We supply conversion firms that fit power doors to minibuses, and they want a compact drive unit for the sliding door: a geared motor unit that runs on a toothed rack screwed to the door. A rod to the door pillar holds the unit while the door runs past. The door weighs 50 kg and needs about 60 N to keep it moving on the level. Vans park on slopes of up to ten per cent. I want it open, 0.75 m, within 3.5 s. The seal takes up to 295 N in the last few millimetres, at every closing. Supply is 12 V, 250 W at most, from the converter's own controller, which also does pinch protection. It needs motion feedback and a signal at each end of the stroke.

The rack is fixed: greased steel, 15 thick, 36 high, teeth up, module 3, 20 degrees, tips rounded R1, reference line 33 above its sole, long edges chamfered 2 mm. It carries a magnet for each end of the stroke and a stop angle. The rod has an M10 male thread. It stands at 60 degrees to the rack with the door shut and swings through 120 degrees. The cover leaves 115 mm deep, 145 along the rack and 220 high. The rod's joint may swing out of it, and so may the emergency handle and the cable tail, up to 300 high. Keep it under 3 kg, and quiet, since people sit beside it. The sill is damp and gritty.

If the battery is dead, a passenger must free the door with one hand, 40 N at most, and it must stay free until someone resets it. Somebody will also yank that handle with 150 N. We'll build 3,000 a year. We're a sheet-metal and turning shop with no motor or gearbox line, and one fitter assembles each unit with hand tools.

**Design reasoning**

**What the door asks of the rack**

Two cases matter. Running uphill, the door needs 60 N plus 50 × 9.81 × 0.1 = 49 N, so about 110 N at speed. Shutting, it needs 295 N for a few millimetres, but then the rod stands at 60 degrees to the rack and tries to twist the unit on it. Uphill the slope adds its 49 N, which makes 344 N, or 404 N if the seal's figure leaves out the 60 N of running drag. That second case sizes nearly everything.

The unit has to ride on the rack. Rollers would run more easily, but they add axles and bearings in a gritty sill. I take a plain C-channel, 108 long, 15.5 × 37 inside, around the 15 × 36 rack. The price is friction, and uphill it proves too high. With the door shut the rod leans towards the rack and must clear the channel's end, so its eye can't sit close in. It stands 77 mm behind the rack's middle and 37.5 to one side. The twist then presses the channel's two ends on the rack with about 2.7 times the door's pull in total. Both mouths are flared by 0.8 so that they don't dig in.

**One motor or two**

We can't make gearboxes, so I buy window-lift motors whole: 12 V, worm drive 64:1, hollow hexagon output, 95 rpm, 6 N m for short runs and 7 N m at the controller's current limit. One motor would need a pinion of about 14 mm pitch radius to pull 490 N. That is under ten teeth of module 3, and at 95 rpm it moves only 0.14 m/s, over 5 s for the stroke. Two motors on one shaft allow a 19-tooth pinion with a pitch radius of 28.5. Peak pull is 14 / 0.0285 = 491 N.

Tooth separation presses the rack on the floor with 179 N. At a friction of 0.15 that takes 27 N, and the twist takes its share: (491 − 27) / (1 + 2.7 × 0.15) = 330 N at the door. The rod then carries 660 N. At the door, 330 N won't shut it uphill, so before release the twist must be put on rollers after all, with ball bearings sealed against the grit: with 0.03 there, (491 − 27) / (1 + 2.7 × 0.03) = 429 N, which clears 404 N by only 6% and must be measured. Rollers, arm, blocks and welds must then be proved for a rod load of 2 × 491 = 982 N, as if nothing rubbed.

Uphill, at the worst rod angle, each motor gives 2.3 N m and draws 2.5 + 2.3 / 0.51 = 7 A. With 0.43 ohm it still turns at about 78 rpm, or 0.23 m/s. At full pull the 250 W limit leaves only a crawl, which is enough for a seal.

The motors stand one behind the other, 36 mm apart, and one hexagon shaft of C45 passes through both outputs. Its flats are ground to 9.9 for the 10.08 bores, so it slips through two gearboxes that never line up perfectly. Three M5 screws, with spigoted steel spacers through the motor lugs, keep the outputs within 0.12 mm of one line.

**A pinion that takes the peak every time**

The peak comes at each closing on the same teeth, so it is a fatigue load. A steel pinion would carry it easily but would be loud on a steel rack. Unfilled nylon stands only 30 to 40 MPa, damp. With a 10 mm face I get 491 / (10 × 3) × 3.9 × 0.84 = 54 MPa, with 3.9 for the tooth's form and 0.84 for load sharing. Moulded PA6 with 30% glass should hold about 60, and 3,000 a year carries the mould. Each root is one full round, to keep the stress down.

A hexagon straight in the nylon would bear only near its corners. A steel hub with three 5 mm dowels at 14 mm radius puts 333 N on 5 × 5.2 mm of nylon at each, or 13 MPa. The pinion is overhung in front of the motors and skews under load, so its teeth thin towards the rear by 0.17 a flank.

**Letting the door go**

Worm gears hardly run backwards, so a dead drive locks the door. An electric clutch needs the battery that has just died. I lift the pinion out of the rack instead. Both motors hang on a 3 mm plate that swings on a pivot 52 mm from the pinion. A hand lever with a 34 mm crank works in a slot in the plate. It lifts the pinion about 8 mm, where the teeth overlap by 6.

In mesh, the crank stands ten degrees past dead centre: 34 × (1 − cos 10°) = 0.5 mm, more than the 0.3 of play in the slot. Tooth forces that lift the pinion push it harder onto its stop. In the other direction of drive they press the plate down with little more than 1 N m, and the lever's friction holds that. Disc springs and a friction washer hold the lever wherever the hand leaves it. No spring pulls it back, because a freed door must stay free.

The pinion sits ahead of the plate, so tooth force also tips the plate about the line through its two pivots, with about 6 N m. A tongue at the plate's lower edge, bent forward by 0.5 mm, slides on the greased foot of the lever's upright and takes that as about 100 N.

**Frame**

The frame is laser-cut steel, which needs no dies at this volume, welded and then zinc-plated. The channel is 2 mm S235, folded, with the pinion's opening milled afterwards. The pivot ear is 3 mm S235. The upright and the lever are S355, because 150 N at the handle, pushed the wrong way against the lock, gives 200 to 210 MPa in them. The link arm is 8 mm plate, thick enough to sink an M10 countersunk head. Two sawn stop blocks are welded to both arm and channel as gussets, since the channel's 2 mm wall alone would have to take the rod's 570 N across it. They also carry rubber stops for the rod and for the rack's stop angle.

**Wiring and assembly**

Each motor's lead carries its power and the signals of its two Hall sensors. Two small Hall boards in moulded PA6 housings look through windows in the channel at the rack's magnets. Everything ends in one keyed 16-way plug, and the short sensor branch hangs in a bow that the release takes up.

The fitter builds the motor pack on its own: plate, screws, short spacers, front motor, pinion with its shaft, long spacers, rear motor, clip, nuts. The pack goes onto the plated frame over its shims, then come the pivot sleeves, the lever and the springs. The M6 bolts leave the pivot sleeves 0.4 mm of play each way, which sets the mesh against a master rack before they are tightened. For service, the sensor plugs, both pivot bolts with their sleeves, and the lever come off, and the pack lifts out.

**Check against the brief**

- Seal pull, 295 N: 330 N on paper with the door shut. It falls to 295 at a friction of 0.2, so the rack must stay greased. To be tested. Missed uphill, where it takes at least 344 N, and on the level too if the seal's figure leaves out the running drag: 295 + 60 = 355 N.
- Opening within 3.5 s: about 3.2 s uphill on paper, without losses in the wiring. To be tested.
- 250 W: running uphill takes 2 × 7 × 12 = 168 W. At full pull 2 × 16.2 A would be 389 W at 12 V, so the converter's controller must hold the battery's share to 20.8 A. That isn't confirmed yet.
- Feedback and end signals: the motors' Hall sensors give the feedback. Whether the rack's magnets trip the end switches from about 6.5 mm is to be tested.
- Space: met as drawn, without rollers, about 102 × 130 × 196 in mesh against 115 × 145 × 220, and 5 or 6 mm more in height and length with the motors lifted. Handle and cable tail reach 276 at most; on release the handle swings some 115 mm past the end buffer, outside the cover. The cover has 13 mm of depth left for the rollers; whether they fit beside blocks, sensors and rod is still to be shown.
- Rod: met as drawn, with a female M10 rod end that turns 180 − 60 = 120 degrees from the link stop.
- Mass under 3 kg: met by estimate, about 2.4 kg as drawn, of which the motors are 1.2.
- Release under 40 N: estimated at 26 N at the end of the throw. To be tested.
- Door stays free: only friction holds the lever, so this is to be tested on a shaking van. If it creeps, it needs a catch. On resetting, a tooth may land on a tooth, and the door then needs a nudge.
- 150 N yank: met in the lever's own plane, about 210 MPa against 355. Missed sideways: 150 × 160 / (12 × 5² / 6) = 480 MPa, so lever and upright must be stiffened or the lever guided.
- Noise, damp and grit: to be tested. The sensor boards lie bare in housings open at the back, so they must first be potted and their plugs sealed.
- Hand-tool assembly: met, apart from a hand press for the dowels and the hub, the jigs and the master rack.

The weak spots are mine. Tooth fatigue has little margin: the 54 MPa takes the load as even across the face, and 11% more at one end reaches 60. The skew must be worked out, and first mouldings need a life test. If the current limit fails, both motors stalled give 26 N m and about 100 MPa at the tooth root, roughly the nylon's static strength, so that limit is part of the drive. The loose hexagons and dowels cost about 3 mm of lost motion at the rack on reversing. The motor supplier must confirm the brush life, that the gearbox stands 7 N m at every closing, above its 6 for short runs, and that the front output's bearing stands the pinion's overhung side load of 520 N.

design.py (build123d, millimetres) builds the pieces and their assembly, and ends with product, the parts list, where each made piece names the folder of its shop programs. Its other words: bodies: what moves as one, the first standing still; joins: how the copies of a body hold; joints: a tree, each at 0 in the pose drawn; after: joints that move first; holds_by: the pair that keeps a setting, or hand, or load; stops: copies that meet at the end of a range; loops: pins that close a linkage; couples: gears, screws, belts and cables; cables: drawn only; order: each copy with the way it comes from, and how far; show: about six seconds of the product at work; stands: false if it is held, hung or bolted down; mounted: what a wall, door or bench holds; along: threaded on before the wire is fixed; part_of: the larger machine; yearly: how many are made in a year; spec: the ratings, loads, sizes and flows of such a product; turn: leaves its place by turning; drives: what moves each axis; tools: tool points with their payload; unit: two parts of one bought reducer or screw. Part 1 of 2:

FILE: design.py
"""Twin-motor rack drive for a van's sliding door, with emergency release lever."""
from math import acos, asin, atan2, cos, degrees, dist, pi, radians, sin, sqrt, tan

from build123d import *


# ---------------------------------------------------------------- frame
# x runs along the pinion shaft to the rear, y along the rack. Plates are drawn in (y, z).
# The door's rack is a separate article: steel, 15 x 36 and greased, module 3, tooth tips rounded R1, reference line 33 above its sole.
# Its four long edges are chamfered 2 x 45 degrees, so it lies flat on the channel's floor and its teeth pass inside the bends.
CHANNEL_L, CHANNEL_H, CHANNEL_D, CHANNEL_T, BEND_R = 108, 41, 19.5, 2, 2
MOUTH_FLARE, MOUTH_ANGLE = 0.8, 30  # both ends lead the rack's teeth in when the link cocks the channel
LOWER_LIP, UPPER_LIP = 12, 9
GAP_L, GAP_X, GAP_DEPTH, GAP_R = 66, 2, 3.5, 3.5  # opening for the pinion
GAP_ROOT_R = 2  # where the opening ends in the back, beside the ear's and the upright's welds
WINDOW_L, WINDOW_H, WINDOW_Y, WINDOW_Z = 32, 11, 26.5, 18
BLOCK_W, BLOCK_L, BLOCK_H, BLOCK_R, BLOCK_Y = 12, 14, 22, 2, 48.5
ARM_T, ARM_EYE_R, ARM_NOSE_Y, ARM_SHELF_X, ARM_HEADING = 8, 12.5, -56, 42, 135
BLOCK_Z = ARM_T + BLOCK_H / 2
JIG_D = 3.3
JIG_HOLES = [(-BLOCK_Y, 32.5), (-BLOCK_Y, BLOCK_Z), (46.5, BLOCK_Z), (46.5, 8.5)]
PLATE_T = 3
LAP_Z = 27  # ear and upright lap the channel's back down to here
EAR_Y, EAR_TOP = (-59, -34), 90
UPRIGHT_Y, UPRIGHT_TOP = (28, 49.5), 166
STOP_L, BUFFER_L = 9, 14
RUBBER_FLOOR, EYELET_D, EYELET_T = 4, 5, 0.4  # the screws clamp steel eyelets
M4_CLEAR, M5_CLEAR, M6_CLEAR, M10_CLEAR = 4.5, 5.5, 6.4, 10.5
RIPPLE_PITCH = 2.5  # of the weld beads
BLOCK_WELD_AT, BLOCK_WELD_R, BLOCK_WELD_RIPPLES = (23, -51.3), 5, 6
FOOT_WELD_R, FOOT_WELD_RIPPLES = 2, 4
PLATE_WELD_AT, PLATE_WELD_R, PLATE_WELD_RIPPLES, PLATE_WELDS_Y = (19, 40.5), 3, 5, (-44.5, 41)

# ---------------------------------------------------------------- link
LINK_AT, LINK_HEADING = (86.5, -37.5), 150
LINK_WASHER_D, LINK_WASHER_T = 25, 2.5
EYE_D, EYE_W, BALL_D, BALL_W, SHANK_L = 28, 10.5, 19.05, 14, 43  # ISO 12240-4 series K, female M10
LINK_BOLT_HEAD, MOTOR_SCREW_HEAD = 20, 10  # DIN 7991 M10 and M5
LINK_BOLT_SUNK = 1
LINK_Z = ARM_T + LINK_WASHER_T + BALL_W / 2

# ---------------------------------------------------------------- limit sensors
SENSOR_L, SENSOR_H, SENSOR_D, SENSOR_WALL = 31, 17, 10, 1.5
SENSOR_Z = ARM_T + SENSOR_H / 2
FOOT_W, FOOT_AT, FOOT_HOLE = 12, -4, 15.5
BOARD_L, BOARD_W, BOARD_T, BOARD_HOLES, BOARD_SEAT, SOCKET_AT = 27.2, 13, 1.6, 21, 5.5, 4

# ---------------------------------------------------------------- swing and release
PINION_AT, SWING_AT, LEVER_AT = (0, 65), (-51.5, 58), (37, 90.5)
SHIM_BORE, SHIM_T, FRICTION_T, WASHER_T = 10.2, 0.5, 1.5, 1.6
# Three disc springs DIN 2093 C 20 in series: 3.45 high when free, 1.5 when flat, 2.4 as fitted, where they press with 225 N;
# 0.6 of scatter in the stack leaves 130 to 260 N. The bolt clamps the sleeve alone. Their friction holds the lever anywhere
# against 0.8 N m (4.6 N at the eye); the release takes 9 N over dead centre and 26 N at the end of its throw.
DISC_BORE, DISC_D, DISC_T, DISC_H, DISCS = 10.2, 20, 0.5, 0.8, 3
PLATE_X = CHANNEL_D + PLATE_T + SHIM_T
LEVER_X = PLATE_X + PLATE_T + SHIM_T
LEVER_W, LEVER_T, LEVER_LEAN = 12, 5, 4
LEVER_L = 175  # to the eye for the emergency cable
# In mesh the crank stands 0.5 past dead centre, more than the 0.3 of play in its slot, and tooth forces push it onto its stop.
CRANK_R, CRANK_ANGLE, PAST_CENTRE, LEVER_THROW = 34, -68, 10, 58
CRANK_SEAT_D, CRANK_PIN_D, CRANK_PIN_L = 8, 7.95, 8
PIVOT_D, SLEEVE_D, SLEEVE_SLOT_W, PIN_SLOT_W = 10, 9.92, 10.8, 8.25
PLATE_CORNERS = [(-59.5, 82, 2), (-59.5, 50, 8), (-16, 40, 15), (-8, 17.5, 7), (4.5, 17.5, 7), (12, 38, 12), (62, 49, 10), (51, 96, 10),
                 (34, 120, 6), (-1.5, 120, 5), (3, 98, 15), (-22, 83, 25)]
# The plate's third bearing: a tongue, bent forward by a shim's thickness, slides on the upright's foot, which is greased there.
TONGUE_AT, TONGUE_W, TONGUE_L, TONGUE_R, TONGUE_BEND, TONGUE_BEND_R = (32, 40), 10, 11.5, 2, 2.5, 3
SWING_SLEEVE_L = PLATE_T + 2 * SHIM_T + 0.3
LEVER_SLEEVE_L = PLATE_T + 2 * SHIM_T + LEVER_T + FRICTION_T + DISCS * DISC_H

# ---------------------------------------------------------------- pinion and shaft
PINION_M, PINION_TEETH, PINION_SHIFT, PINION_BACKLASH, PRESSURE_ANGLE = 3, 19, 0.5, 0.3, 20
# After a release the round tips cam the free door aside; where one still stands on a rack tooth, a nudge at the door lets it in.
TIP_ROUND, ROOT_ROUND = 0.45, 1.2  # their heights; each root is one full round from flank to flank
# The load skews the overhung pinion, so its teeth are crowned: full size at the front, they thin towards the rear in two drafts.
CROWN_AT, FRONT_DRAFT, REAR_DRAFT = 7, 0.75, 1.5
PINION_X, PINION_FACE, PINION_W, PINION_BOSS_D, PINION_PHASE = 3, 10, 16, 52, 175.5
RECESS_D, RECESS_DEPTH, PINION_WASHER_T, PINION_EDGE = 20.4, 2, 1.5, 0.5
# The pinion is moulded and cored from the back: a hole under each tooth leaves a rib under each root, and slots lie between the dowels.
PINION_WEB, CORE_D, CORE_PINS_R, CORE_SLOT_ANGLE, CORE_FLOOR_R = 3, 4, 21, 65, 1
HUB_D, HUB_GRIP, HUB_FLANGE_D, HUB_FLANGE_T = 18, 0.08, 38, 6  # the seat only centres the pinion
FLANGE_POCKET_D, FLANGE_POCKET_DEPTH = 47.5, 3  # the hub's flange is sunk into the pinion's back
# Three dowels carry the torque; half of each is pressed into the hub's flange, and half stands in the nylon.
DRIVE_PINS, DRIVE_PIN_R, DRIVE_PIN_D, DRIVE_PIN_L, DRIVE_HOLE_D, DRIVE_HOLE_DEPTH = 3, 14, 5, 12, 5.05, 7
HEX_AF, HEX_HOLE_AF, HEX_MOUTH_D, NOSE_D, NOSE_L = 10, 10.08, 12.2, 8, 6
SHAFT_AF = HEX_AF - 0.1  # ground; plated, it has 0.15 of room in the hub and 0.16 in the gearmotors
TAIL_D, TAIL_L, CLIP_D, CLIP_T = 9.8, 4, 8, 1  # the round tail pilots the hexagon; groove for DIN 6799 8
LEAD_IN = 0.3

# ---------------------------------------------------------------- gearmotor
# A bought window-lift motor with a hollow output. Its outside and its two moving parts are drawn; teeth, brushes, bearings
# and seals are its supplier's and stay undrawn
# Its frame: origin in the middle of the wheel, X towards the worm, Y along the armature, Z towards the pinion.
MOTOR_X, MOTOR_PITCH, MOTOR_LEAN = 41.5, 36, 11
WORM_RATIO, CENTRES, WORM_D, WHEEL_R, WHEEL_HALF = 64, 29, 6.4, 25.6, 5
DRAFT, WALL, RUNNING_GAP = 1, 2.5, 0.03
DRUM_R, DRUM_FRONT, DRUM_BACK, DRUM_EDGE_R = 32.3, 9, 15, 5
BOSS_D, BOSS_FRONT = 24.6, MOTOR_X - PLATE_X
TUBE_R, TUBE_END, BARREL_R, BARREL_END = 7.2, -29.5, 8.4, 15
NECK_R, NECK_HALF, NECK_FLOOR, NECK_KNEE = 21.5, 15, 26, 38
FLANGE_Y, FLANGE_T, FLANGE_NOTCH_AT, PIP_AT = 48.5, 4, (34.5, -7.4), (46.7, 41.4)
LUGS, LUG_R, LUG_HOLE, LUG_FRONT, LUG_BACK = [(41.5, 0), (-6, -38.5), (-2, 46)], 5.3, 7.5, 8, 3
VENT_AT, VENT_D, VENT_FACE, POCKET_FRONT, POCKET_BACK = (54, 21.5), 7.5, 3.1, 2.8, 9.5
HOUSING_W, POCKET_END, RIM_HALF, RIB_HALF = 70, 10, 4.5, 1.4
# outlines on the parting plane
POCKET_OUTLINE = [(36, POCKET_END), (62.5, POCKET_END, 1), (62.5, FLANGE_Y - 1), (36, FLANGE_Y - 1)]
RIM_OUTLINE = [(61, 17.7), (63.8, 17.5), (65, FLANGE_Y - 1), (61, FLANGE_Y - 1)]
RIM_SLANT, RIM_BEVEL = [(35.7, 18, 4.6), (21.3, 0, 1.6)], [(49, -1), (71, -1), (66, 20.5)]
RIB_OUTLINE = [(CENTRES, -26), (35, -26), (45.5, -9, 30), (49, 0), (56, 11), (CENTRES, 11)]
LUG_WEBS = [  # corners, height to the front, height to the back
    ([(31, -2), (39, -2), (39, 2), (31, 2)], LUG_FRONT - 0.5, LUG_BACK - 0.5),
    ([(-10, -38), (-2, -39.5), (6, -30), (-14, -27.5)], 1.1, 1.1),
    ([(-3.2, -39.6), (-1.7, -41), (8, -30), (5, -30.2)], LUG_FRONT - 1.5, LUG_BACK - 0.5),
    ([(-10.7, -40), (-8.8, -39.2), (-13.2, -28), (-15.8, -27)], LUG_FRONT - 1.5, LUG_BACK - 0.5),
    ([(0, 42), (6, 42), (6, 48), (0, 48)], LUG_FRONT - 0.5, LUG_BACK - 0.5),
    ([(-15, 26), (12, 26), (12, 44), (-6.5, 46)], RIB_HALF, RIB_HALF),
    ([(17, 22), (23, 22), (23, 27), (17, 27)], WALL, WALL),  # between drum and barrel
    ([(-3.2, 31), (-0.8, 31), (-0.8, 42), (-3.2, 42)], LUG_FRONT - 0.5, LUG_BACK - 0.5)]
# half outlines seen along the armature, from its axis
FLANGE_HALF_PLAN = [(-25.5, 0), (-25.2, 15.2, 3.5), (28.5, 15.2, 9), (36.4, 5, 9), (36.6, 0)]
COLLAR_HALF_PLAN = [(-25.1, 0), (-24.8, 13.7, 3.2), (25, 13.7, 10), (35, 4.3, 8), (35.2, 0)]
# half profiles seen from the worm's side
NECK_SIDE = [(0, NECK_FLOOR), (8.8, NECK_FLOOR + 0.3), (NECK_HALF + 1, NECK_KNEE + 2)]
COLLAR_SIDE = [(0, 27.5), (14, 36.5, 5)]
CAN_R, CAN_HALF, CAN_CORNER_R, CAN_T, CAN_TOP, DOME_TOP = 20.5, 14.5, 4, 1.5, 120, 126.5
CAN_STEP_Y, CAN_STEP, CAN_DIMPLE_Y, CAN_PILOT = 115.5, 0.8, 83, 3
CAN_SCREWS, CAN_SCREW, LEAD_OFFSET, GROMMET_D, GROMMET_H = (43.4, 21), (2.9, 9.5), 28, 6.8, 5.5
TAPE_Y, TAPE_W, TAPE_T, LEAD_D = 92, 19, 0.4, 9
TAPED_LEAD = [(25.3, 2), (24.8, 5.5)]  # where the lead enters and leaves the tape, slanting towards the other motor
SHAFT_D, JOURNAL_D, SHAFT_ENDS, WORM_HALF, NECK_BEARING_Y = 8, 4, (-24.6, 122.9), 11, 17
COMMUTATOR_Y, WINDING_Y, STACK_Y, COMMUTATOR_D, WINDING_D, STACK_D = 38, (51, 110), (62, 102), 12, 21.6, 24.6
DRIVER_D, DRIVER_FRONT, DRIVER_L, WHEEL_HUB_R = 18, BOSS_FRONT + 1, MOTOR_PITCH - 0.2, 13
LID_T, LID_SKIRT, LID_ROOM, LID_BEND, LID_CRIMPS = 0.8, 9.5, 7.5, 1.6, 12

# ---------------------------------------------------------------- motor pack
# Each short spacer's spigot runs through the front motor's lug into the long spacer, whose spigot stands in the rear motor's lug.
# The three fits leave the outputs 0.12 out of line at most, and the nuts are tightened with the shaft through both.
SPACER_D, SPACER_BORE = 10, 5.5
SPIGOT_D, SPIGOT_L, SPIGOT_TAPER, SOCKET_DEPTH = LUG_HOLE - 0.08, LUG_FRONT + LUG_BACK, (0.15, 0.5), 3
SHORT_SPACER_L = MOTOR_X - LUG_FRONT - PLATE_X - PLATE_T
LONG_SPACER_L = MOTOR_PITCH - SPIGOT_L
FLANGE_POCKET_FLOOR = PINION_W - FLANGE_POCKET_DEPTH
HUB_X, HUB_SEAT_L = PINION_X + RECESS_DEPTH, FLANGE_POCKET_FLOOR - RECESS_DEPTH
HUB_L = HUB_SEAT_L + HUB_FLANGE_T
STACK_FLOAT = 0.4  # of the shaft in the gearmotors
CLIP_AT = HUB_L + MOTOR_PITCH + DRIVER_L + STACK_FLOAT
HEX_L = CLIP_AT - 0.5

# ---------------------------------------------------------------- harness
WRAP_AT, WRAP_SLANT, WRAP_SPREAD = (61.5, -30.5, 199.5), 9, 10
LEADS_APART = 14.4  # where they leave the wrap
SENSOR_CABLE_D, CABLE_CLIP_AT, CABLE_CLIP_W, CABLE_CLIP_H = 5, (-22, 62), 12, 3.7  # on the front gearbox's lid
LID_X = MOTOR_X + DRUM_BACK + LID_T
WRAP_L, WRAP_TOP, WRAP_T, PLUG_RISE, PLUG_NECK = 42, (25.6, 10), 0.6, 48, 6  # its upper end and the plug

ON_Z = (Align.CENTER, Align.CENTER, Align.MIN)
UNDER_Z = (Align.CENTER, Align.CENTER, Align.MAX)


# ================================================================ places
def polar(radius, angle, centre=(0, 0)):
    return centre[0] + radius * cos(radians(angle)), centre[1] + radius * sin(radians(angle))


def bearing(point, centre):
    return degrees(atan2(point[1] - centre[1], point[0] - centre[0]))


def rearward(x, at=(0, 0), turn=0):
    """A place at (y, z) whose Z points to the rear."""
    return Plane.YZ.offset(x).location * Location((*at, 0), (0, 0, turn))


def forward(x, at, turn=0):
    return rearward(x, at, turn) * Rot(180, 0, 0)


def gearmotor(k):
    return Location((MOTOR_X + k * MOTOR_PITCH, *PINION_AT), (-MOTOR_LEAN, 0, 0)) * Plane((0, 0, 0), (0, -1, 0), (-1, 0, 0)).location


def station(y):
    """The plane across a gearmotor's armature at y: X away from the wheel, Y to the rear."""
    return Plane((CENTRES, y, 0), (1, 0, 0), (0, 1, 0))


def on_armature(k, y, out=0, back=0):
    return gearmotor(k) * station(y).location * Pos(out, back)


def point(place):
    return list(place.position)


WRAP = Location(WRAP_AT)
LUGS_AT = [tuple(point(gearmotor(0) * Pos(*lug))[1:]) for lug in LUGS]
PIN_LOCKED = polar(CRANK_R, CRANK_ANGLE, LEVER_AT)
PIN_RELEASED = polar(CRANK_R, CRANK_ANGLE - LEVER_THROW, LEVER_AT)
SLOT_ANGLE = CRANK_ANGLE + 90 - PAST_CENTRE
SLOT_OFFSET = dist(PIN_LOCKED, SWING_AT) * sin(radians(bearing(PIN_LOCKED, SWING_AT) - SLOT_ANGLE))
SLOT_END = polar(dist(PIN_RELEASED, SWING_AT), SLOT_ANGLE + degrees(asin(SLOT_OFFSET / dist(PIN_RELEASED, SWING_AT))), SWING_AT)
SWING = bearing(PIN_RELEASED, SWING_AT) - bearing(SLOT_END, SWING_AT)


# ================================================================ sketches
def outline(corners, plane=Plane.XY):
    """A polygon of (x, y) or (x, y, corner radius)."""
    turning = sum(a[0] * b[1] - a[1] * b[0] for a, b in zip(corners, corners[1:] + corners[:1]))
    with BuildSketch(plane) as sketch:
        Polygon(*[c[:2] for c in corners[::1 if turning > 0 else -1]], align=None)
        for x, y, radius in (c for c in corners if len(c) == 3):
            fillet(sketch.vertices().sort_by_distance((x, y, 0))[0], radius)
    return sketch.sketch


def both_sides(half):
    """A half outline above the X axis, completed by its mirror image."""
    return half + [(c[0], -c[1], *c[2:]) for c in half[::-1] if c[1]]


def section(corners):
    """Half the section of a round piece, as (radius, z)."""
    return outline(corners, Plane.XZ)


def belt(a, ra, b, rb):
    """Two circles and what lies between their tangents."""
    way, spread = bearing(b, a), degrees(acos((ra - rb) / dist(a, b)))
    with BuildSketch() as sketch:
        with BuildLine():
            first = CenterArc(a, ra, way + spread, 360 - 2 * spread)
            second = CenterArc(b, rb, way - spread, 2 * spread)
            Line(first @ 1, second @ 0)
            Line(second @ 1, first @ 0)
        make_face()
    return sketch.sketch


def flatted(radius, half, plane=Plane.XY, corner=0):
    """The motor's section: a circle with two flats."""
    with BuildSketch(plane) as sketch:
        Circle(radius)
        Rectangle(3 * radius, 2 * half, mode=Mode.INTERSECT)
        if corner:
            fillet(sketch.vertices().filter_by(lambda v: abs(v.Y) > 1), corner)
    return sketch.sketch


def disc(at, radius):
    with BuildSketch() as sketch:
        with Locations(at):
            Circle(radius)
    return sketch.sketch


def hexagon(across_flats, z=0):
    with BuildSketch(Plane.XY.offset(z)) as sketch:
        RegularPolygon(across_flats / 2, 6, major_radius=False)
    return sketch.sketch


def gear(module, teeth, backlash, shift):
    """Involute teeth with round tips and roots, 2.25 modules deep, the first on +X."""
    pitch = module * teeth / 2
    base, tip, root = pitch * cos(radians(PRESSURE_ANGLE)), pitch + module * (1 + shift), pitch - module * (1.25 - shift)
    thickness = module * (pi / 2 + 2 * shift * tan(radians(PRESSURE_ANGLE))) - backlash

    def involute(r):
        return tan(acos(base / r)) - acos(base / r)

    def half(r):
        return degrees(thickness / 2 / pitch + involute(pitch) - involute(r))

    foot, crest = root + ROOT_ROUND, tip - TIP_ROUND
    with BuildSketch() as sketch:
        with BuildLine():
            for k in range(teeth):
                middle, step = 360 * k / teeth, 360 / teeth
                for side in (-1, 1):
                    ThreePointArc(*[polar(r, middle + side * half(r)) for r in (foot, (foot + crest) / 2, crest)])
                ThreePointArc(polar(crest, middle - half(crest)), polar(tip, middle), polar(crest, middle + half(crest)))
                ThreePointArc(polar(foot, middle + half(foot)), polar(root, middle + step / 2), polar(foot, middle + step - half(foot)))
        make_face()
    return sketch.sketch


def hexagon_bore(low, high):
    """The seat of the output shaft, with a 45 degree lead-in at its upper end."""
    with BuildPart() as bore:
        extrude(hexagon(HEX_HOLE_AF, low), high - low)
        with Locations((0, 0, high)):
            Cone(HEX_AF / 2, HEX_MOUTH_D / 2, (HEX_MOUTH_D - HEX_AF) / 2, align=UNDER_Z)
    return bore.part


def drafted(sketch, front, back):
    """Extrudes a sketch on the parting plane into both halves of the mould."""
    extrude(sketch, front, taper=DRAFT)
    extrude(sketch, -back, taper=DRAFT)


# ================================================================ frame
def pinion_opening():
    end, floor = GAP_L / 2, CHANNEL_H - GAP_DEPTH
    with BuildPart() as opening:
        extrude(outline(both_sides([(GAP_X, end, GAP_R), (CHANNEL_D + 1, end)]), Plane.XY.offset(floor)), GAP_DEPTH)
        extrude(outline([(-end, CHANNEL_H), (-end, floor, GAP_ROOT_R), (end, floor, GAP_ROOT_R), (end, CHANNEL_H)], Plane.YZ), CHANNEL_D + 1, mode=Mode.INTERSECT)
    return opening.part


def make_channel():
    t, d, h, outer = CHANNEL_T, CHANNEL_D, CHANNEL_H, BEND_R + CHANNEL_T
    with BuildPart() as channel:
        extrude(outline([(0, LOWER_LIP), (0, 0, outer), (d, 0, outer), (d, h, outer), (0, h, outer), (0, h - UPPER_LIP), (t, h - UPPER_LIP),
                         (t, h - t, BEND_R), (d - t, h - t, BEND_R), (d - t, t, BEND_R), (t, t, BEND_R), (t, LOWER_LIP)], Plane.XZ),
                CHANNEL_L / 2, both=True)
        add(pinion_opening(), mode=Mode.SUBTRACT)
        with BuildSketch(Plane.YZ.offset(d - t)):
            with Locations((-WINDOW_Y, WINDOW_Z), (WINDOW_Y, WINDOW_Z)):
                Rectangle(WINDOW_L, WINDOW_H)
            with Locations(*JIG_HOLES):
                Circle(JIG_D / 2)
        extrude(amount=t, mode=Mode.SUBTRACT)
        for side in (-1, 1):
            with BuildSketch(Plane((d / 2, side * CHANNEL_L / 2, h / 2), (1, 0, 0), (0, -side, 0))):
                RectangleRounded(d - 2 * t + 2 * MOUTH_FLARE, h - 2 * t + 2 * MOUTH_FLARE, BEND_R + MOUTH_FLARE)
            extrude(amount=t, taper=MOUTH_ANGLE, mode=Mode.SUBTRACT)
    return channel.part


def make_pivot_ear():
    near, far = EAR_Y
    with BuildPart() as ear:
        extrude(outline([(far, LAP_Z, 1.5), (far, EAR_TOP, 3), (near, EAR_TOP, 2), (near, CHANNEL_H - 1, 1.5),
                         (-CHANNEL_L / 2, CHANNEL_H - 1, 1.5), (-CHANNEL_L / 2, ARM_T + BLOCK_H), (-BLOCK_Y + BLOCK_W / 2 + 0.5, ARM_T + BLOCK_H),
                         (-BLOCK_Y + BLOCK_W / 2 + 0.5, LAP_Z, 1.5)]), PLATE_T)
        with Locations(SWING_AT):
            Hole(M6_CLEAR / 2)
    return ear.part


def make_upright():
    near, far = UPRIGHT_Y
    with BuildPart() as upright:
        extrude(outline([(near, LAP_Z, 1.5), (BLOCK_Y - BLOCK_W / 2 - 0.5, LAP_Z, 1.5), (BLOCK_Y - BLOCK_W / 2 - 0.5, ARM_T + BLOCK_H),
                         (far, ARM_T + BLOCK_H), (far, UPRIGHT_TOP, 1.5), (near, UPRIGHT_TOP, 1.5)]), PLATE_T)
        with Locations(LEVER_AT):
            Hole(M6_CLEAR / 2)
    return upright.part


FOOT_SCREWS = [(CHANNEL_D + FOOT_HOLE, side * WINDOW_Y + FOOT_AT) for side in (-1, 1)]


def link_arm_outline():
    def along(length, aside):
        return polar(aside, ARM_HEADING - 90, polar(length, ARM_HEADING, LINK_AT))

    nose_x, end_y = CHANNEL_D + BLOCK_L, BLOCK_Y - BLOCK_W / 2 + BLOCK_L
    with BuildSketch() as sketch:  # the arm's root behind the channel
        add(outline([(CHANNEL_D, ARM_NOSE_Y), (nose_x, ARM_NOSE_Y, 1.5), (nose_x, -42, 4), (ARM_SHELF_X, -34, 4), (ARM_SHELF_X, -8, 5),
                     along(0, -7), along(0, ARM_EYE_R), (*along(72, ARM_EYE_R), 20), (ARM_SHELF_X, 36, 10), (CHANNEL_D + BLOCK_W, end_y, 2), (CHANNEL_D, end_y)]))
        with Locations(LINK_AT):
            Circle(ARM_EYE_R)
        fillet(sketch.vertices().sort_by_distance((*along(10, -7), 0))[0], 4)
    return sketch.sketch


def make_link_arm():
    with BuildPart() as arm:
        extrude(link_arm_outline(), ARM_T)
        with Locations(*FOOT_SCREWS):  # M4
            Hole(2)
        with Locations(Location((*LINK_AT, 0), (180, 0, 0))):
            CounterSinkHole(M10_CLEAR / 2, LINK_BOLT_HEAD / 2 + LINK_BOLT_SUNK, counter_sink_angle=90)
    return arm.part


def make_stop_block():
    with BuildPart() as block:
        with BuildSketch():
            RectangleRounded(BLOCK_L, BLOCK_W, BLOCK_R)
        extrude(amount=BLOCK_H / 2, both=True)
        with Locations(Plane.YZ):  # M4
            Hole(2)
    return block.part


def ripples(at, way, radius, count):
    """A weld bead about its middle, before the pieces that it joins are taken from it."""
    with BuildPart() as bead:
        for k in range(count):
            with Locations(Plane(Vector(at) + Vector(way) * RIPPLE_PITCH * (k - (count - 1) / 2), z_dir=way)):
                Sphere(radius)
    return bead.part


def make_block_weld():
    """Between the channel's end and the near stop block, and on along the block's foot on the link arm."""
    with BuildPart() as bead:
        add(ripples((CHANNEL_D + BLOCK_L / 2, ARM_NOSE_Y + FOOT_WELD_R, ARM_T), (1, 0, 0), FOOT_WELD_R, FOOT_WELD_RIPPLES))
        split(bisect_by=Plane.XY.offset(ARM_T))
        add(ripples((*BLOCK_WELD_AT, BLOCK_Z), (0, 0, 1), BLOCK_WELD_R, BLOCK_WELD_RIPPLES))
        split(bisect_by=Plane.XZ.offset(BLOCK_Y + BLOCK_W / 2 - BLOCK_R))
        with BuildSketch(), Locations((CHANNEL_D + BLOCK_L / 2, -BLOCK_Y)):
            RectangleRounded(BLOCK_L, BLOCK_W, BLOCK_R)
        extrude(amount=CHANNEL_H, mode=Mode.SUBTRACT)
        with Locations((CHANNEL_D / 2, 0, 0)):
            Box(CHANNEL_D, CHANNEL_L, CHANNEL_H, align=ON_Z, mode=Mode.SUBTRACT)
    return bead.part


def make_plate_weld():
    """In the groove between the channel's upper bend and the ear or the upright."""
    x, z = PLATE_WELD_AT
    with BuildPart() as bead:
        add(ripples((x, 0, z), (0, 1, 0), PLATE_WELD_R, PLATE_WELD_RIPPLES))
        split(bisect_by=Plane.YZ.offset(CHANNEL_D), keep=Keep.BOTTOM)
        extrude(outline([(0, 0), (CHANNEL_D, 0), (CHANNEL_D, CHANNEL_H, BEND_R + CHANNEL_T), (0, CHANNEL_H)], Plane.XZ), CHANNEL_L / 2, both=True, mode=Mode.SUBTRACT)
    return bead.part


def make_rubber_stop(length):
    with BuildPart() as stop:
        with BuildSketch():
            RectangleRounded(BLOCK_W, BLOCK_H, 1)
        extrude(amount=length, taper=DRAFT)
        fillet(stop.edges().group_by(Axis.Z)[-1], 0.6)
        with Locations((0, 0, length)):
            CounterBoreHole(EYELET_D / 2, 4, length - RUBBER_FLOOR)
    return stop.part


def make_link_stop():
    return make_rubber_stop(STOP_L)


def make_end_buffer():
    return make_rubber_stop(BUFFER_L)


def make_eyelet():
    with BuildPart() as eyelet:
        Cylinder(EYELET_D / 2, RUBBER_FLOOR, align=UNDER_Z)
        Cylinder(0.75 * EYELET_D, EYELET_T, align=ON_Z)
        Hole(EYELET_D / 2 - EYELET_T)
    return eyelet.part


def make_ring(bore, outside, length, edge=0):
    """A washer, bush or sleeve that stands on z = 0."""
    with BuildPart() as ring:
        Cylinder(outside / 2, length, align=ON_Z)
        if edge:
            chamfer(ring.edges().filter_by(GeomType.CIRCLE), edge)
        if bore:
            Hole(bore / 2)
    return ring.part


def make_link_washer():
    return make_ring(M10_CLEAR, LINK_WASHER_D, LINK_WASHER_T)


# ================================================================ limit sensors
def make_sensor_housing():
    """Its face lies on the channel's back at z = 0; the foot stands on the link arm."""
    with BuildPart() as housing:
        with BuildSketch():
            RectangleRounded(SENSOR_L, SENSOR_H, 1.5)
        extrude(amount=SENSOR_D, taper=0.6)
        with BuildSketch(Plane.XY.offset(SENSOR_D)):
            RectangleRounded(SENSOR_L - 2 * SENSOR_WALL, SENSOR_H - 2 * SENSOR_WALL, 0.8)
        extrude(amount=SENSOR_WALL - SENSOR_D, taper=0.6, mode=Mode.SUBTRACT)
        with Locations((0, WINDOW_Z - SENSOR_Z)):  # spigot in the window
            Box(SENSOR_L - 0.2, WINDOW_H - 1, 0.6, align=UNDER_Z)
        with GridLocations(BOARD_HOLES, 0, 2, 1):
            Cone(2.3, 2.2, BOARD_SEAT, align=ON_Z)
        with Locations((0, 0, BOARD_SEAT)), GridLocations(BOARD_HOLES, 0, 2, 1):
            Cylinder(0.85, BOARD_SEAT - 0.1, align=UNDER_Z, mode=Mode.SUBTRACT)
        with BuildSketch(Plane((FOOT_AT, -SENSOR_H / 2, 0), (1, 0, 0), (0, -1, 0))):
            add(outline([(-FOOT_W / 2, 0), (FOOT_W / 2, 0), (FOOT_W / 2 - 0.5, FOOT_HOLE + 5.5, 3), (0.5 - FOOT_W / 2, FOOT_HOLE + 5.5, 3)]))
            with Locations((0, FOOT_HOLE)):
                Circle(M4_CLEAR / 2, mode=Mode.SUBTRACT)
        extrude(amount=-SENSOR_WALL)
    return housing.part


def make_sensor_board():
    with BuildPart() as board:
        with BuildSketch():
            RectangleRounded(BOARD_L, BOARD_W, 1)
            with GridLocations(BOARD_HOLES, 0, 2, 1):
                Circle(1.1, mode=Mode.SUBTRACT)
        extrude(amount=BOARD_T)
    return board.part


# ================================================================ swing and release
TONGUE = Plane((*TONGUE_AT, 0), (*polar(1, SLOT_ANGLE), 0), (0, 0, 1))  # where its bend begins: X along the bend, Y into the plate


def tongue_outline(root, length, plane=Plane.XY):
    half = TONGUE_W / 2
    return outline([(-half, root), (-half, -length, TONGUE_R), (half, -length, TONGUE_R), (half, root)], plane)


def motor_plate_outline(bend_allowance=0):
    """The flat blank."""
    with BuildSketch() as sketch:
        add(outline(PLATE_CORNERS))
        add(tongue_outline(TONGUE_W / 2, TONGUE_L + bend_allowance, TONGUE))
        fillet(sketch.vertices().sort_by_distance(TONGUE.origin)[:2], TONGUE_R)
        with BuildLine(mode=Mode.PRIVATE):  # slots for the lever's sleeve and its crank pin
            radius, spare = dist(SWING_AT, LEVER_AT), 0.5
            stop = SWING - degrees((SLEEVE_SLOT_W - SLEEVE_D) / 2 / radius)
            sleeve_way = CenterArc(SWING_AT, radius, bearing(LEVER_AT, SWING_AT) + spare, -spare - stop)
        SlotArc(sleeve_way, SLEEVE_SLOT_W, mode=Mode.SUBTRACT)
        middle = polar(-dist(PIN_LOCKED, SLOT_END) / 2 - spare, SLOT_ANGLE, PIN_LOCKED)
        SlotCenterPoint(middle, polar((CRANK_PIN_D - PIN_SLOT_W) / 2, SLOT_ANGLE, PIN_LOCKED), PIN_SLOT_W, mode=Mode.SUBTRACT)
        with Locations(PINION_AT):  # pilots the front gearmotor
            Circle(BOSS_D / 2 + 0.15, mode=Mode.SUBTRACT)
    return sketch.sketch


def bent_tongue():
    half, knee = TONGUE_W / 2, Axis((0, 0, -TONGUE_BEND_R), (1, 0, 0))
    with BuildPart() as tongue:
        revolve(outline([(-half, 0), (half, 0), (half, PLATE_T), (-half, PLATE_T)], Plane.XZ), knee, TONGUE_BEND)
        extrude(tongue_outline(0, TONGUE_L).rotate(knee, TONGUE_BEND), PLATE_T)
    return tongue.part


def make_motor_plate():
    with BuildPart() as plate:
        extrude(motor_plate_outline(), PLATE_T)
        with Locations(TONGUE):
            Box(TONGUE_W, TONGUE_L, PLATE_T, align=(Align.CENTER, Align.MAX, Align.MIN), mode=Mode.SUBTRACT)
            add(bent_tongue())
        with Locations(SWING_AT):
            Hole(PIVOT_D / 2)
        with Locations(*[Location((*at, 0), (180, 0, 0)) for at in LUGS_AT]):
            CounterSinkHole(M5_CLEAR / 2, MOTOR_SCREW_HEAD / 2, counter_sink_angle=90)
    return plate.part


def lever_outline():
    with BuildSketch() as sketch:
        add(belt((0, 0), 9.2, polar(CRANK_R, CRANK_ANGLE), 7.5))
        SlotCenterPoint(polar(LEVER_L / 2, 90 + LEVER_LEAN), (0, 0), LEVER_W)
        fillet(sketch.vertices().filter_by(lambda v: 5 < v.Y < 15), 10)
        with Locations(polar(LEVER_L, 90 + LEVER_LEAN)):
            Circle(2.5, mode=Mode.SUBTRACT)
    return sketch.sketch


def make_release_lever():
    with BuildPart() as lever:
        extrude(lever_outline(), LEVER_T)
        Hole(PIVOT_D / 2)
        with Locations(polar(CRANK_R, CRANK_ANGLE)):
            Hole(CRANK_SEAT_D / 2)
    return lever.part


def make_crank_pin():
    with BuildPart() as pin:
        Cylinder(CRANK_PIN_D / 2, CRANK_PIN_L, align=ON_Z)
        chamfer(pin.edges().sort_by(Axis.Z)[-1], 0.3)
    return pin.part


def make_sleeve(length):
    with BuildPart() as sleeve:
        Cylinder(SLEEVE_D / 2, length, align=ON_Z)
        chamfer(sleeve.edges().filter_by(GeomType.CIRCLE), LEAD_IN)
        Hole(M6_CLEAR / 2)
    return sleeve.part


def make_swing_sleeve():
    return make_sleeve(SWING_SLEEVE_L)


def make_lever_sleeve():
    return make_sleeve(LEVER_SLEEVE_L)


def make_disc_spring():
    with BuildPart() as spring:
        revolve(section([(DISC_BORE / 2, DISC_H - DISC_T), (DISC_D / 2, 0), (DISC_D / 2, DISC_T), (DISC_BORE / 2, DISC_H)]))
    return spring.part


def make_spacer(length, spigot, socket=0):
    radius, end, (less, taper) = SPIGOT_D / 2, length + spigot, SPIGOT_TAPER
    with BuildPart() as spacer:
        revolve(section([(0, 0), (SPACER_D / 2, 0), (SPACER_D / 2, length), (radius, length), (radius, end - taper), (radius - less, end), (0, end)]))
        Hole(SPACER_BORE / 2)
        if socket:
            with Locations(Rot(180, 0, 0)):
                CounterSinkHole(LUG_HOLE / 2, LUG_HOLE / 2 + LEAD_IN, socket, 90)
    return spacer.part


def make_short_spacer():
    return make_spacer(SHORT_SPACER_L, SPIGOT_L + SOCKET_DEPTH)


def make_long_spacer():
    return make_spacer(LONG_SPACER_L, SPIGOT_L, SOCKET_DEPTH)


# ================================================================ pinion and shaft
DRIVE_PINS_AT = [polar(DRIVE_PIN_R, 360 * k / DRIVE_PINS) for k in range(DRIVE_PINS)]


def pinion_pockets():
    """What the mould's core takes out of the pinion's back, down to the web."""
    with BuildPart() as pockets:
        with BuildSketch(Plane.XY.offset(FLANGE_POCKET_FLOOR)):
            with PolarLocations(CORE_PINS_R, PINION_TEETH):
                Circle(CORE_D / 2)
            with Locations(*DRIVE_PINS_AT):  # drilled out for the dowels
                Circle(CORE_D / 2)
            with BuildLine(mode=Mode.PRIVATE):
                slot_way = CenterArc((0, 0), DRIVE_PIN_R, 180 / DRIVE_PINS - CORE_SLOT_ANGLE / 2, CORE_SLOT_ANGLE)
            with PolarLocations(0, DRIVE_PINS):
                SlotArc(slot_way, CORE_D)
        extrude(amount=PINION_WEB - FLANGE_POCKET_FLOOR, taper=DRAFT)
        fillet(pockets.edges().group_by(Axis.Z)[0], CORE_FLOOR_R)
    return pockets.part


def pinion_moulding():
    """The pinion before the dowels' holes are drilled."""
    boss, pocket, seat, floor, lean = PINION_BOSS_D / 2, FLANGE_POCKET_D / 2, HUB_D / 2, FLANGE_POCKET_FLOOR, tan(radians(DRAFT))
    with BuildPart() as moulding:
        extrude(gear(PINION_M, PINION_TEETH, PINION_BACKLASH, PINION_SHIFT), CROWN_AT, taper=FRONT_DRAFT)
        extrude(moulding.faces().sort_by(Axis.Z)[-1], PINION_FACE - CROWN_AT, taper=REAR_DRAFT)
        revolve(section([(0, PINION_FACE), (boss, PINION_FACE), (boss - lean * (PINION_W - PINION_FACE), PINION_W, PINION_EDGE),
                         (pocket + lean * FLANGE_POCKET_DEPTH, PINION_W, PINION_EDGE), (pocket, floor, PINION_EDGE), (0, floor)]))
        Cylinder(RECESS_D / 2, RECESS_DEPTH, align=ON_Z, mode=Mode.SUBTRACT)
        add(pinion_pockets(), mode=Mode.SUBTRACT)
        with Locations((0, 0, floor)):
            CounterSinkHole(seat, seat + PINION_EDGE, floor, 90)
    return moulding.part


def make_pinion():
    with BuildPart() as pinion:
        add(pinion_moulding())
        with Locations(*[(*at, FLANGE_POCKET_FLOOR) for at in DRIVE_PINS_AT]):
            CounterSinkHole(DRIVE_HOLE_D / 2, DRIVE_HOLE_D / 2 + LEAD_IN, DRIVE_HOLE_DEPTH, 90)
            with Locations(Location((0, 0, -DRIVE_HOLE_DEPTH), (180, 0, 0))):  # the drill's point
                Cone(DRIVE_HOLE_D / 2, 0, 0.3 * DRIVE_HOLE_D, align=ON_Z, mode=Mode.SUBTRACT)
    return pinion.part


def make_pinion_hub():
    seat, flange = (HUB_D + HUB_GRIP) / 2, HUB_FLANGE_D / 2
    with BuildPart() as hub:
        revolve(section([(0, 0), (seat - 0.5, 0), (seat, 1), (seat, HUB_SEAT_L, 0.4), (flange, HUB_SEAT_L), (flange, HUB_L), (0, HUB_L)]))
        add(hexagon_bore(0, HUB_L), mode=Mode.SUBTRACT)
        with Locations(*[(*at, HUB_L) for at in DRIVE_PINS_AT]):
            CounterSinkHole(DRIVE_PIN_D / 2, DRIVE_PIN_D / 2 + LEAD_IN, HUB_FLANGE_T, 90)
    return hub.part


def make_output_shaft():
    """Bright hexagon bar with ground flats; z = 0 is the shoulder behind its M8 nose."""
    nose, tail, groove, end = NOSE_D / 2, TAIL_D / 2, CLIP_AT + CLIP_T + 0.1, CLIP_AT + TAIL_L
    with BuildPart() as shaft:
        revolve(section([(0, -NOSE_L), (nose - 0.8, -NOSE_L), (nose, 0.8 - NOSE_L), (nose, -1.5), (nose - 0.85, -1.5), (nose - 0.85, 0), (5.3, 0), (6, 0.7),
                         (6, HEX_L - 1.1), (tail, HEX_L), (tail, CLIP_AT), (CLIP_D / 2, CLIP_AT), (CLIP_D / 2, groove), (tail, groove),
                         (tail, end - 0.5), (tail - 0.5, end), (0, end)]))
        extrude(hexagon(SHAFT_AF, -NOSE_L), NOSE_L + end, mode=Mode.INTERSECT)
    return shaft.part


# ================================================================ gearmotor (bought)
SIDE_VIEW = Plane((0, 0, 0), (0, 0, -1), (1, 0, 0))  # (to the rear, along the armature)
WORM_VIEW = Plane.XY.shift_origin((CENTRES, 0, 0))  # (from the worm's axis, along it)
WORM_AXIS = Axis((CENTRES, 0, 0), (0, 1, 0))
FLANGE_PLAN = both_sides(FLANGE_HALF_PLAN)


def side_view(half):
    """A profile that is symmetric about the parting and reaches up to the flange."""
    half = [*half, (half[-1][0], FLANGE_Y)]
    return outline(half + [(-c[0], *c[1:]) for c in half[::-1] if c[0]], SIDE_VIEW)


def neck():
    """The brush box: round with two flats, which slope in towards the worm's barrel."""
    with BuildPart() as box:
        extrude(flatted(NECK_R, NECK_HALF, station(NECK_FLOOR - 1), CAN_CORNER_R), FLANGE_Y - NECK_FLOOR)
        extrude(side_view(NECK_SIDE), HOUSING_W, mode=Mode.INTERSECT)
    return box.part


def collar():
    """The shoulders under the flange, which take the can's screws and the lead."""
    with BuildPart() as shoulders:
        extrude(outline(both_sides(COLLAR_HALF_PLAN), station(NECK_FLOOR + 1)), FLANGE_Y - NECK_FLOOR - 2)
        extrude(side_view(COLLAR_SIDE), HOUSING_W, mode=Mode.INTERSECT)
    return shoulders.part


def rim_bevel():
    """The room outside the slanting rim."""
    with BuildPart() as room:
        extrude(outline(RIM_BEVEL, Plane.XY.offset(2 * RIM_HALF)), -3 * RIM_HALF - 0.7, taper=DRAFT)
    return room.part


def housing_skin():
    with BuildPart() as skin:
        add(neck())
        add(collar())
        revolve(section([(0, -LID_ROOM), (DRUM_R + 1.6, -LID_ROOM), (DRUM_R + 2, -DRUM_BACK - 1), (0, -DRUM_BACK - 1)]), mode=Mode.SUBTRACT)
        # wheel drum with its bearing boss and the lid's seat
        revolve(section([(0, BOSS_FRONT), (BOSS_D / 2 - 0.5, BOSS_FRONT), (BOSS_D / 2, BOSS_FRONT - 0.5), (BOSS_D / 2 + 0.15, DRUM_FRONT, 1.5),
                         (DRUM_R, DRUM_FRONT, DRUM_EDGE_R), (DRUM_R + 0.15, 0), (DRUM_R, -LID_ROOM), (DRUM_R, -DRUM_BACK, LID_BEND + 0.2), (0, -DRUM_BACK)]))
        # worm tube and bearing barrel
        revolve(outline([(0, TUBE_END - 0.2), (TUBE_R, TUBE_END, 1), (TUBE_R, BARREL_END - 0.5), (BARREL_R, BARREL_END), (BARREL_R, NECK_FLOOR + 2),
                         (0, NECK_FLOOR + 2)], WORM_VIEW), WORM_AXIS)
        extrude(outline(FLANGE_PLAN, station(FLANGE_Y)), -FLANGE_T)
        # pocket for chokes and cut-out, its rim, and the rib that runs on to the tube's end
        drafted(outline(POCKET_OUTLINE), POCKET_FRONT, POCKET_BACK)
        drafted(outline(RIM_OUTLINE), RIM_HALF, RIM_HALF)
        loft([outline(both_sides([(out - 3.8, 0), (out - 3.7, half), (out, half)]), station(y)) for out, y, half in RIM_SLANT])
        drafted(outline(RIB_OUTLINE), RIB_HALF, RIB_HALF)
        add(rim_bevel(), mode=Mode.SUBTRACT)
        with Locations(VENT_AT):
            Cylinder(VENT_D / 2 + 1.6, VENT_FACE + 0.5, align=ON_Z)
        for lug in LUGS:
            drafted(disc(lug, LUG_R), LUG_FRONT, LUG_BACK)
        for corners, front, back in LUG_WEBS:
            drafted(outline(corners), front, back)
    return skin.part


def make_gear_housing():
    floor, journal, shaft = DRUM_FRONT - WALL, JOURNAL_D / 2 + RUNNING_GAP, SHAFT_D / 2 + RUNNING_GAP
    tail, brush_box = SHAFT_ENDS[0] - RUNNING_GAP, COMMUTATOR_D / 2 + 4
    with BuildPart() as housing:
        add(housing_skin())
        extrude(flatted(CAN_R - CAN_T, CAN_HALF - CAN_T, station(FLANGE_Y)), CAN_PILOT)  # centres the can
        with Locations((*PIP_AT, NECK_HALF - 1)):
            Sphere(1.2)
        with Locations(station(FLANGE_Y - 1) * Pos(*FLANGE_NOTCH_AT)):
            Cylinder(1.5, 1, align=ON_Z, mode=Mode.SUBTRACT)
        # rooms of the wheel and of the armature
        revolve(section([(0, BOSS_FRONT), (DRIVER_D / 2 + RUNNING_GAP, BOSS_FRONT), (DRIVER_D / 2 + RUNNING_GAP, floor), (WHEEL_R + 1, floor),
                         (WHEEL_R + 1, -DRUM_BACK), (0, -DRUM_BACK)]), mode=Mode.SUBTRACT)
        revolve(outline([(0, tail), (journal, tail), (journal, -WORM_HALF - 1), (shaft + 0.5, -WORM_HALF - 1), (shaft + 0.5, NECK_BEARING_Y), (shaft, NECK_BEARING_Y),
                         (shaft, COMMUTATOR_Y - 1), (brush_box, COMMUTATOR_Y - 1), (brush_box, FLANGE_Y + CAN_PILOT), (0, FLANGE_Y + CAN_PILOT)], WORM_VIEW),
                WORM_AXIS, mode=Mode.SUBTRACT)
        with Locations(station(FLANGE_Y)):
            with GridLocations(*CAN_SCREWS, 2, 2):
                Hole(CAN_SCREW[0] / 2, CAN_SCREW[1])
            with Locations((LEAD_OFFSET, 0)):
                Hole(GROMMET_D / 2, FLANGE_T)
        with Locations(*[(*lug, LUG_FRONT) for lug in LUGS]):
            CounterSinkHole(LUG_HOLE / 2, LUG_HOLE / 2 + LEAD_IN, SPIGOT_L + 1, 90)
        with Locations((*VENT_AT, VENT_FACE)):
            Cylinder(VENT_D / 2 + 0.2, 1, align=ON_Z, mode=Mode.SUBTRACT)
            Cylinder(1.5, VENT_FACE, align=UNDER_Z, mode=Mode.SUBTRACT)
    return housing.part


def make_gearbox_lid():
    outer, back, bore = DRUM_R + LID_T, DRUM_BACK + LID_T, DRIVER_D / 2 + RUNNING_GAP
    with BuildPart() as lid:
        revolve(section([(bore, -back), (outer, -back, LID_BEND + LID_T), (outer, -LID_SKIRT), (DRUM_R, -LID_SKIRT),
                         (DRUM_R, -DRUM_BACK, LID_BEND), (bore, -DRUM_BACK)]))
        with Locations((0, 0, -LID_SKIRT)), PolarLocations(outer, LID_CRIMPS, 15):
            Box(LID_T, 3, 2, align=UNDER_Z, mode=Mode.SUBTRACT)
    return lid.part

def make_output_driver():
    """The hollow output with its worm wheel, which is drawn at its pitch circle."""
    sleeve, back, front_face, back_face = DRIVER_D / 2, DRIVER_FRONT - DRIVER_L, DRUM_FRONT - WALL - RUNNING_GAP, RUNNING_GAP - DRUM_BACK
    with BuildPart() as driver:
        revolve(section([(0, DRIVER_FRONT), (sleeve, DRIVER_FRONT), (sleeve, front_face), (WHEEL_HUB_R, front_face), (WHEEL_HUB_R, WHEEL_HALF), (WHEEL_R, WHEEL_HALF),
                         (WHEEL_R, -WHEEL_HALF), (WHEEL_HUB_R, -WHEEL_HALF), (WHEEL_HUB_R, back_face), (sleeve, back_face), (sleeve, back), (0, back)]))
        add(hexagon_bore(back, DRIVER_FRONT), mode=Mode.SUBTRACT)
    return driver.part


def make_motor_can():
    """With its magnets. z = 0 is level with the wheel's axis, as for all that sits on the armature's axis."""
    with BuildPart() as can:
        extrude(flatted(CAN_R, CAN_HALF, Plane.XY.offset(FLANGE_Y), CAN_CORNER_R), CAN_STEP_Y - FLANGE_Y)
        extrude(flatted(CAN_R - CAN_STEP, CAN_HALF - CAN_STEP, Plane.XY.offset(CAN_STEP_Y), CAN_CORNER_R), CAN_TOP - CAN_STEP_Y)
        fillet(can.edges().group_by(Axis.Z)[-1], 3)
        revolve(section([(0, CAN_TOP), (7.5, CAN_TOP), (7.5, DOME_TOP, 2.5), (0, DOME_TOP)]))
        extrude(outline(FLANGE_PLAN, Plane.XY.offset(FLANGE_Y)), CAN_T)
        with Locations((0, 0, CAN_DIMPLE_Y)), PolarLocations(CAN_R + 2.2, 2):  # dimples that locate the magnets
            Sphere(3, mode=Mode.SUBTRACT)
        extrude(flatted(CAN_R - CAN_T, CAN_HALF - CAN_T, Plane.XY.offset(FLANGE_Y)), STACK_Y[0] - 3 - FLANGE_Y, mode=Mode.SUBTRACT)
        bore, shaft, top = STACK_D / 2 + 0.5, SHAFT_D / 2 + RUNNING_GAP, SHAFT_ENDS[1] + RUNNING_GAP
        revolve(section([(0, FLANGE_Y), (bore, FLANGE_Y), (bore, WINDING_Y[1] + 3), (shaft, WINDING_Y[1] + 3), (shaft, top), (0, top)]), mode=Mode.SUBTRACT)
        with BuildSketch(Plane.XY.offset(FLANGE_Y)):
            with GridLocations(*CAN_SCREWS, 2, 2):
                Circle(CAN_SCREW[0] / 2 + 0.15)
            with Locations((LEAD_OFFSET, 0)):
                Circle(GROMMET_D / 2)
        extrude(amount=CAN_T, mode=Mode.SUBTRACT)
    return can.part


def make_armature():
    """Shaft with its worm, which is drawn at its pitch circle, commutator, windings and a stack of ten slots."""
    (low, high), (start, end), journal, shaft, bars, coils = SHAFT_ENDS, STACK_Y, JOURNAL_D / 2, SHAFT_D / 2, COMMUTATOR_D / 2, WINDING_D / 2
    with BuildPart() as armature:
        revolve(section([(0, low), (journal, low, 1.5), (journal, -WORM_HALF), (WORM_D / 2, -WORM_HALF), (WORM_D / 2, WORM_HALF), (shaft, WORM_HALF + 2),
                         (shaft, COMMUTATOR_Y), (bars, COMMUTATOR_Y), (bars, WINDING_Y[0]), (coils, start - 7, 3), (coils, start), (STACK_D / 2, start),
                         (STACK_D / 2, end), (coils, end), (coils, WINDING_Y[1], 4), (shaft, WINDING_Y[1]), (shaft, high, 3), (0, high)]))
        with Locations((0, 0, start)), PolarLocations(STACK_D / 2, 10):
            Box(2.8, 1.8, end - start, align=ON_Z, mode=Mode.SUBTRACT)
    return armature.part


def make_lead_grommet():
    """Moulded on the cores of the motor's flying lead; the grey sleeve begins above it."""
    neck, head = GROMMET_D / 2, GROMMET_D / 2 + 0.8
    with BuildPart() as grommet:
        revolve(section([(0, -FLANGE_T), (neck, -FLANGE_T), (neck, CAN_T), (head, CAN_T), (head, GROMMET_H, 0.8), (0, GROMMET_H)]))
    return grommet.part


def make_vent_plug():
    """The membrane's cap stands in a ring, on four webs."""
    with BuildPart() as plug:
        Cylinder(1.5, VENT_FACE, align=UNDER_Z)
        Cylinder(VENT_D / 2, 0.5, align=ON_Z)
        with BuildSketch():
            Circle(VENT_D / 2 - 0.5)
            Circle(VENT_D / 2 - 1, mode=Mode.SUBTRACT)
            with PolarLocations(0, 2, 45, 180):
                Rectangle(VENT_D, 0.6, mode=Mode.SUBTRACT)
        extrude(amount=0.5, mode=Mode.SUBTRACT)
        Cylinder(VENT_D / 2 - 1.2, 0.8, align=ON_Z)
    return plug.part


# ================================================================ harness (bought)
def make_lead_tape():
    with BuildPart() as tape:
        for grow, mode in ((TAPE_T, Mode.ADD), (0, Mode.SUBTRACT)):
            lead_r = LEAD_D / 2 + 0.1 + grow
            with BuildSketch() as band:
                for at in TAPED_LEAD:
                    add(belt((0, 0), CAN_R + grow, at, lead_r))
                add(belt(TAPED_LEAD[0], lead_r, TAPED_LEAD[1], lead_r))
                Rectangle(4 * CAN_R, 2 * (CAN_HALF + grow), mode=Mode.INTERSECT)
                fillet(band.vertices().filter_by(lambda v: abs(v.Y) > CAN_HALF - 0.01), CAN_CORNER_R + grow)
            extrude(amount=TAPE_W / 2, both=True, mode=mode)
    return tape.part


def make_harness_wrap():
    mouth = Plane.XY.rotated((0, -WRAP_SLANT, 0))
    with BuildPart() as wrap:
        for grow, mode in ((2 * WRAP_T, Mode.ADD), (0, Mode.SUBTRACT)):
            with BuildSketch(mouth):
                SlotOverall(2 * WRAP_SPREAD + LEAD_D + 1 + grow, LEAD_D + 1 + grow)
            with BuildSketch(Plane.XY.offset(WRAP_L)):
                SlotOverall(WRAP_TOP[0] + grow, WRAP_TOP[1] + grow)
            loft(ruled=True, mode=mode)
    return wrap.part


def make_harness_plug():
    with BuildPart() as plug:
        with BuildSketch():
            SlotOverall(27, 13)
        extrude(amount=PLUG_NECK)
        with BuildSketch(Plane.XY.offset(PLUG_NECK)):
            RectangleRounded(30, 23, 4)
        extrude(amount=20)
        with Locations((0, 0, PLUG_NECK + 20)), GridLocations(5.5, 4.8, 4, 4):
            Box(3, 3, 10, align=UNDER_Z, mode=Mode.SUBTRACT)
        with Locations((5, -12, PLUG_NECK + 20)):  # key
            Box(3, 2, 14, align=UNDER_Z)
    return plug.part


def make_cable_clip():
    with BuildPart() as clip:
        Box(CABLE_CLIP_W, CABLE_CLIP_W, 1, align=ON_Z)
        with BuildSketch(Plane.XZ):
            with Locations((0, CABLE_CLIP_H)):
                Circle(SENSOR_CABLE_D / 2 + 1)
                Circle(SENSOR_CABLE_D / 2, mode=Mode.SUBTRACT)
                Rectangle(SENSOR_CABLE_D, 0.75 * SENSOR_CABLE_D, align=(Align.MAX, Align.CENTER), mode=Mode.SUBTRACT)
        extrude(amount=CABLE_CLIP_W / 3, both=True)
    return clip.part


# ================================================================ rod end and fasteners (bought)
def make_rod_end():
    with BuildPart() as eye:
        revolve(outline([(8, 0), (8, 5.2), (14, 5.2), (19, 7.5), (SHANK_L - 8.5, 7.5), (SHANK_L - 6.5, 9.5), (SHANK_L - 1, 9.5), (SHANK_L, 8.5),
                         (SHANK_L, 5), (SHANK_L - 20, 5), (SHANK_L - 22, 0)]), Axis.X)
        Box(3 * SHANK_L, EYE_D, 17, mode=Mode.INTERSECT)  # spanner flats
        with BuildSketch(Plane.XZ) as rim:
            Circle(EYE_D / 2)
            Rectangle(EYE_D, EYE_W, align=(Align.MIN, Align.CENTER), mode=Mode.INTERSECT)
            fillet(rim.vertices().filter_by(lambda v: v.X > 1 and abs(v.Y) > 1), 1)
        revolve()
        Sphere(BALL_D / 2 + 0.03, mode=Mode.SUBTRACT)
    return eye.part


def make_rod_end_ball():
    with BuildPart() as ball:
        Sphere(BALL_D / 2)
        Box(BALL_D, BALL_D, BALL_W, mode=Mode.INTERSECT)
        Hole(5)
    return ball.part


def make_hexagon(across_flats, height):
    flat, corner = across_flats / 2, across_flats / sqrt(3) + 0.05
    bevel = (corner - flat) * 0.7
    with BuildPart() as head:
        revolve(section([(0, 0), (flat - 0.1, 0), (corner, bevel), (corner, height - bevel), (flat - 0.1, height), (0, height)]))
        extrude(hexagon(across_flats), height, mode=Mode.INTERSECT)
    return head.part


def make_nut(d, across_flats, height, collar=0):
    with BuildPart() as nut:
        add(make_hexagon(across_flats, height))
        if collar:
            revolve(section([(0, height), (0.47 * across_flats, height), (0.47 * across_flats, height + collar, 0.9), (0, height + collar)]))
        Hole(d / 2)
    return nut.part


def shank(d, length):
    return [(0, -length), (0.4 * d, -length), (d / 2, 0.1 * d - length)]


def make_m6_bolt(length):
    with BuildPart() as bolt:
        add(make_hexagon(10, 4))
        revolve(section([*shank(6, length), (3, 0), (0, 0)]))
    return bolt.part


def make_m4_screw(length):
    with BuildPart() as screw:
        revolve(section([*shank(4, length), (2, 0), (3.5, 0), (3.5, 4, 0.4), (0, 4)]))
        extrude(hexagon(3, 4), -2.2, mode=Mode.SUBTRACT)
    return screw.part


def make_countersunk_screw(d, length, head, key):
    with BuildPart() as screw:
        revolve(section([*shank(d, length), (d / 2, (d - head) / 2), (head / 2, 0), (0, 0)]))
        extrude(hexagon(key), -0.4 * d, mode=Mode.SUBTRACT)
    return screw.part


def make_tapping_screw(d, length):
    head, height = 0.95 * d, 0.83 * d
    with BuildPart() as screw:
        revolve(section([(0, -length), (0.1 * d, -length), (d / 2, 0.8 * d - length), (d / 2, 0), (head, 0), (head, height, 0.35 * d), (0, height)]))
        with Locations((0, 0, height)), PolarLocations(0, 2, angular_range=180):
            Box(d, 0.22 * d, height, mode=Mode.SUBTRACT)
    return screw.part


def make_e_clip():
    with BuildPart() as clip:
        with BuildSketch():
            Circle(CLIP_D)
            Circle(CLIP_D / 2, mode=Mode.SUBTRACT)
            Rectangle(CLIP_D, 0.85 * CLIP_D, align=(Align.MIN, Align.CENTER), mode=Mode.SUBTRACT)
        extrude(amount=CLIP_T)
    return clip.part


# ================================================================ assembly
MOTORS = (0, 1)
EAR_BACK = CHANNEL_D + PLATE_T
SHIMS = [(EAR_BACK, SWING_AT), (EAR_BACK, LEVER_AT), (EAR_BACK + SWING_SLEEVE_L - SHIM_T, SWING_AT), (PLATE_X + PLATE_T, LEVER_AT)]
DISC_SPRINGS = [rearward(LEVER_X + LEVER_T + FRICTION_T + (k + k % 2) * DISC_H, LEVER_AT) * Rot(180 * (k % 2), 0, 0) for k in range(DISCS)]
HUB = rearward(HUB_X, PINION_AT, PINION_PHASE)
SENSORS = [rearward(CHANNEL_D, (side * WINDOW_Y, SENSOR_Z)) for side in (-1, 1)]

if __name__ == "__main__":
    block, eyelet, sensor_housing, sensor_board = make_stop_block(), make_eyelet(), make_sensor_housing(), make_sensor_board()
    housing, lid, driver, can, armature = make_gear_housing(), make_gearbox_lid(), make_output_driver(), make_motor_can(), make_armature()
    vent, grommet, tape, plate_weld, disc_spring = make_vent_plug(), make_lead_grommet(), make_lead_tape(), make_plate_weld(), make_disc_spring()
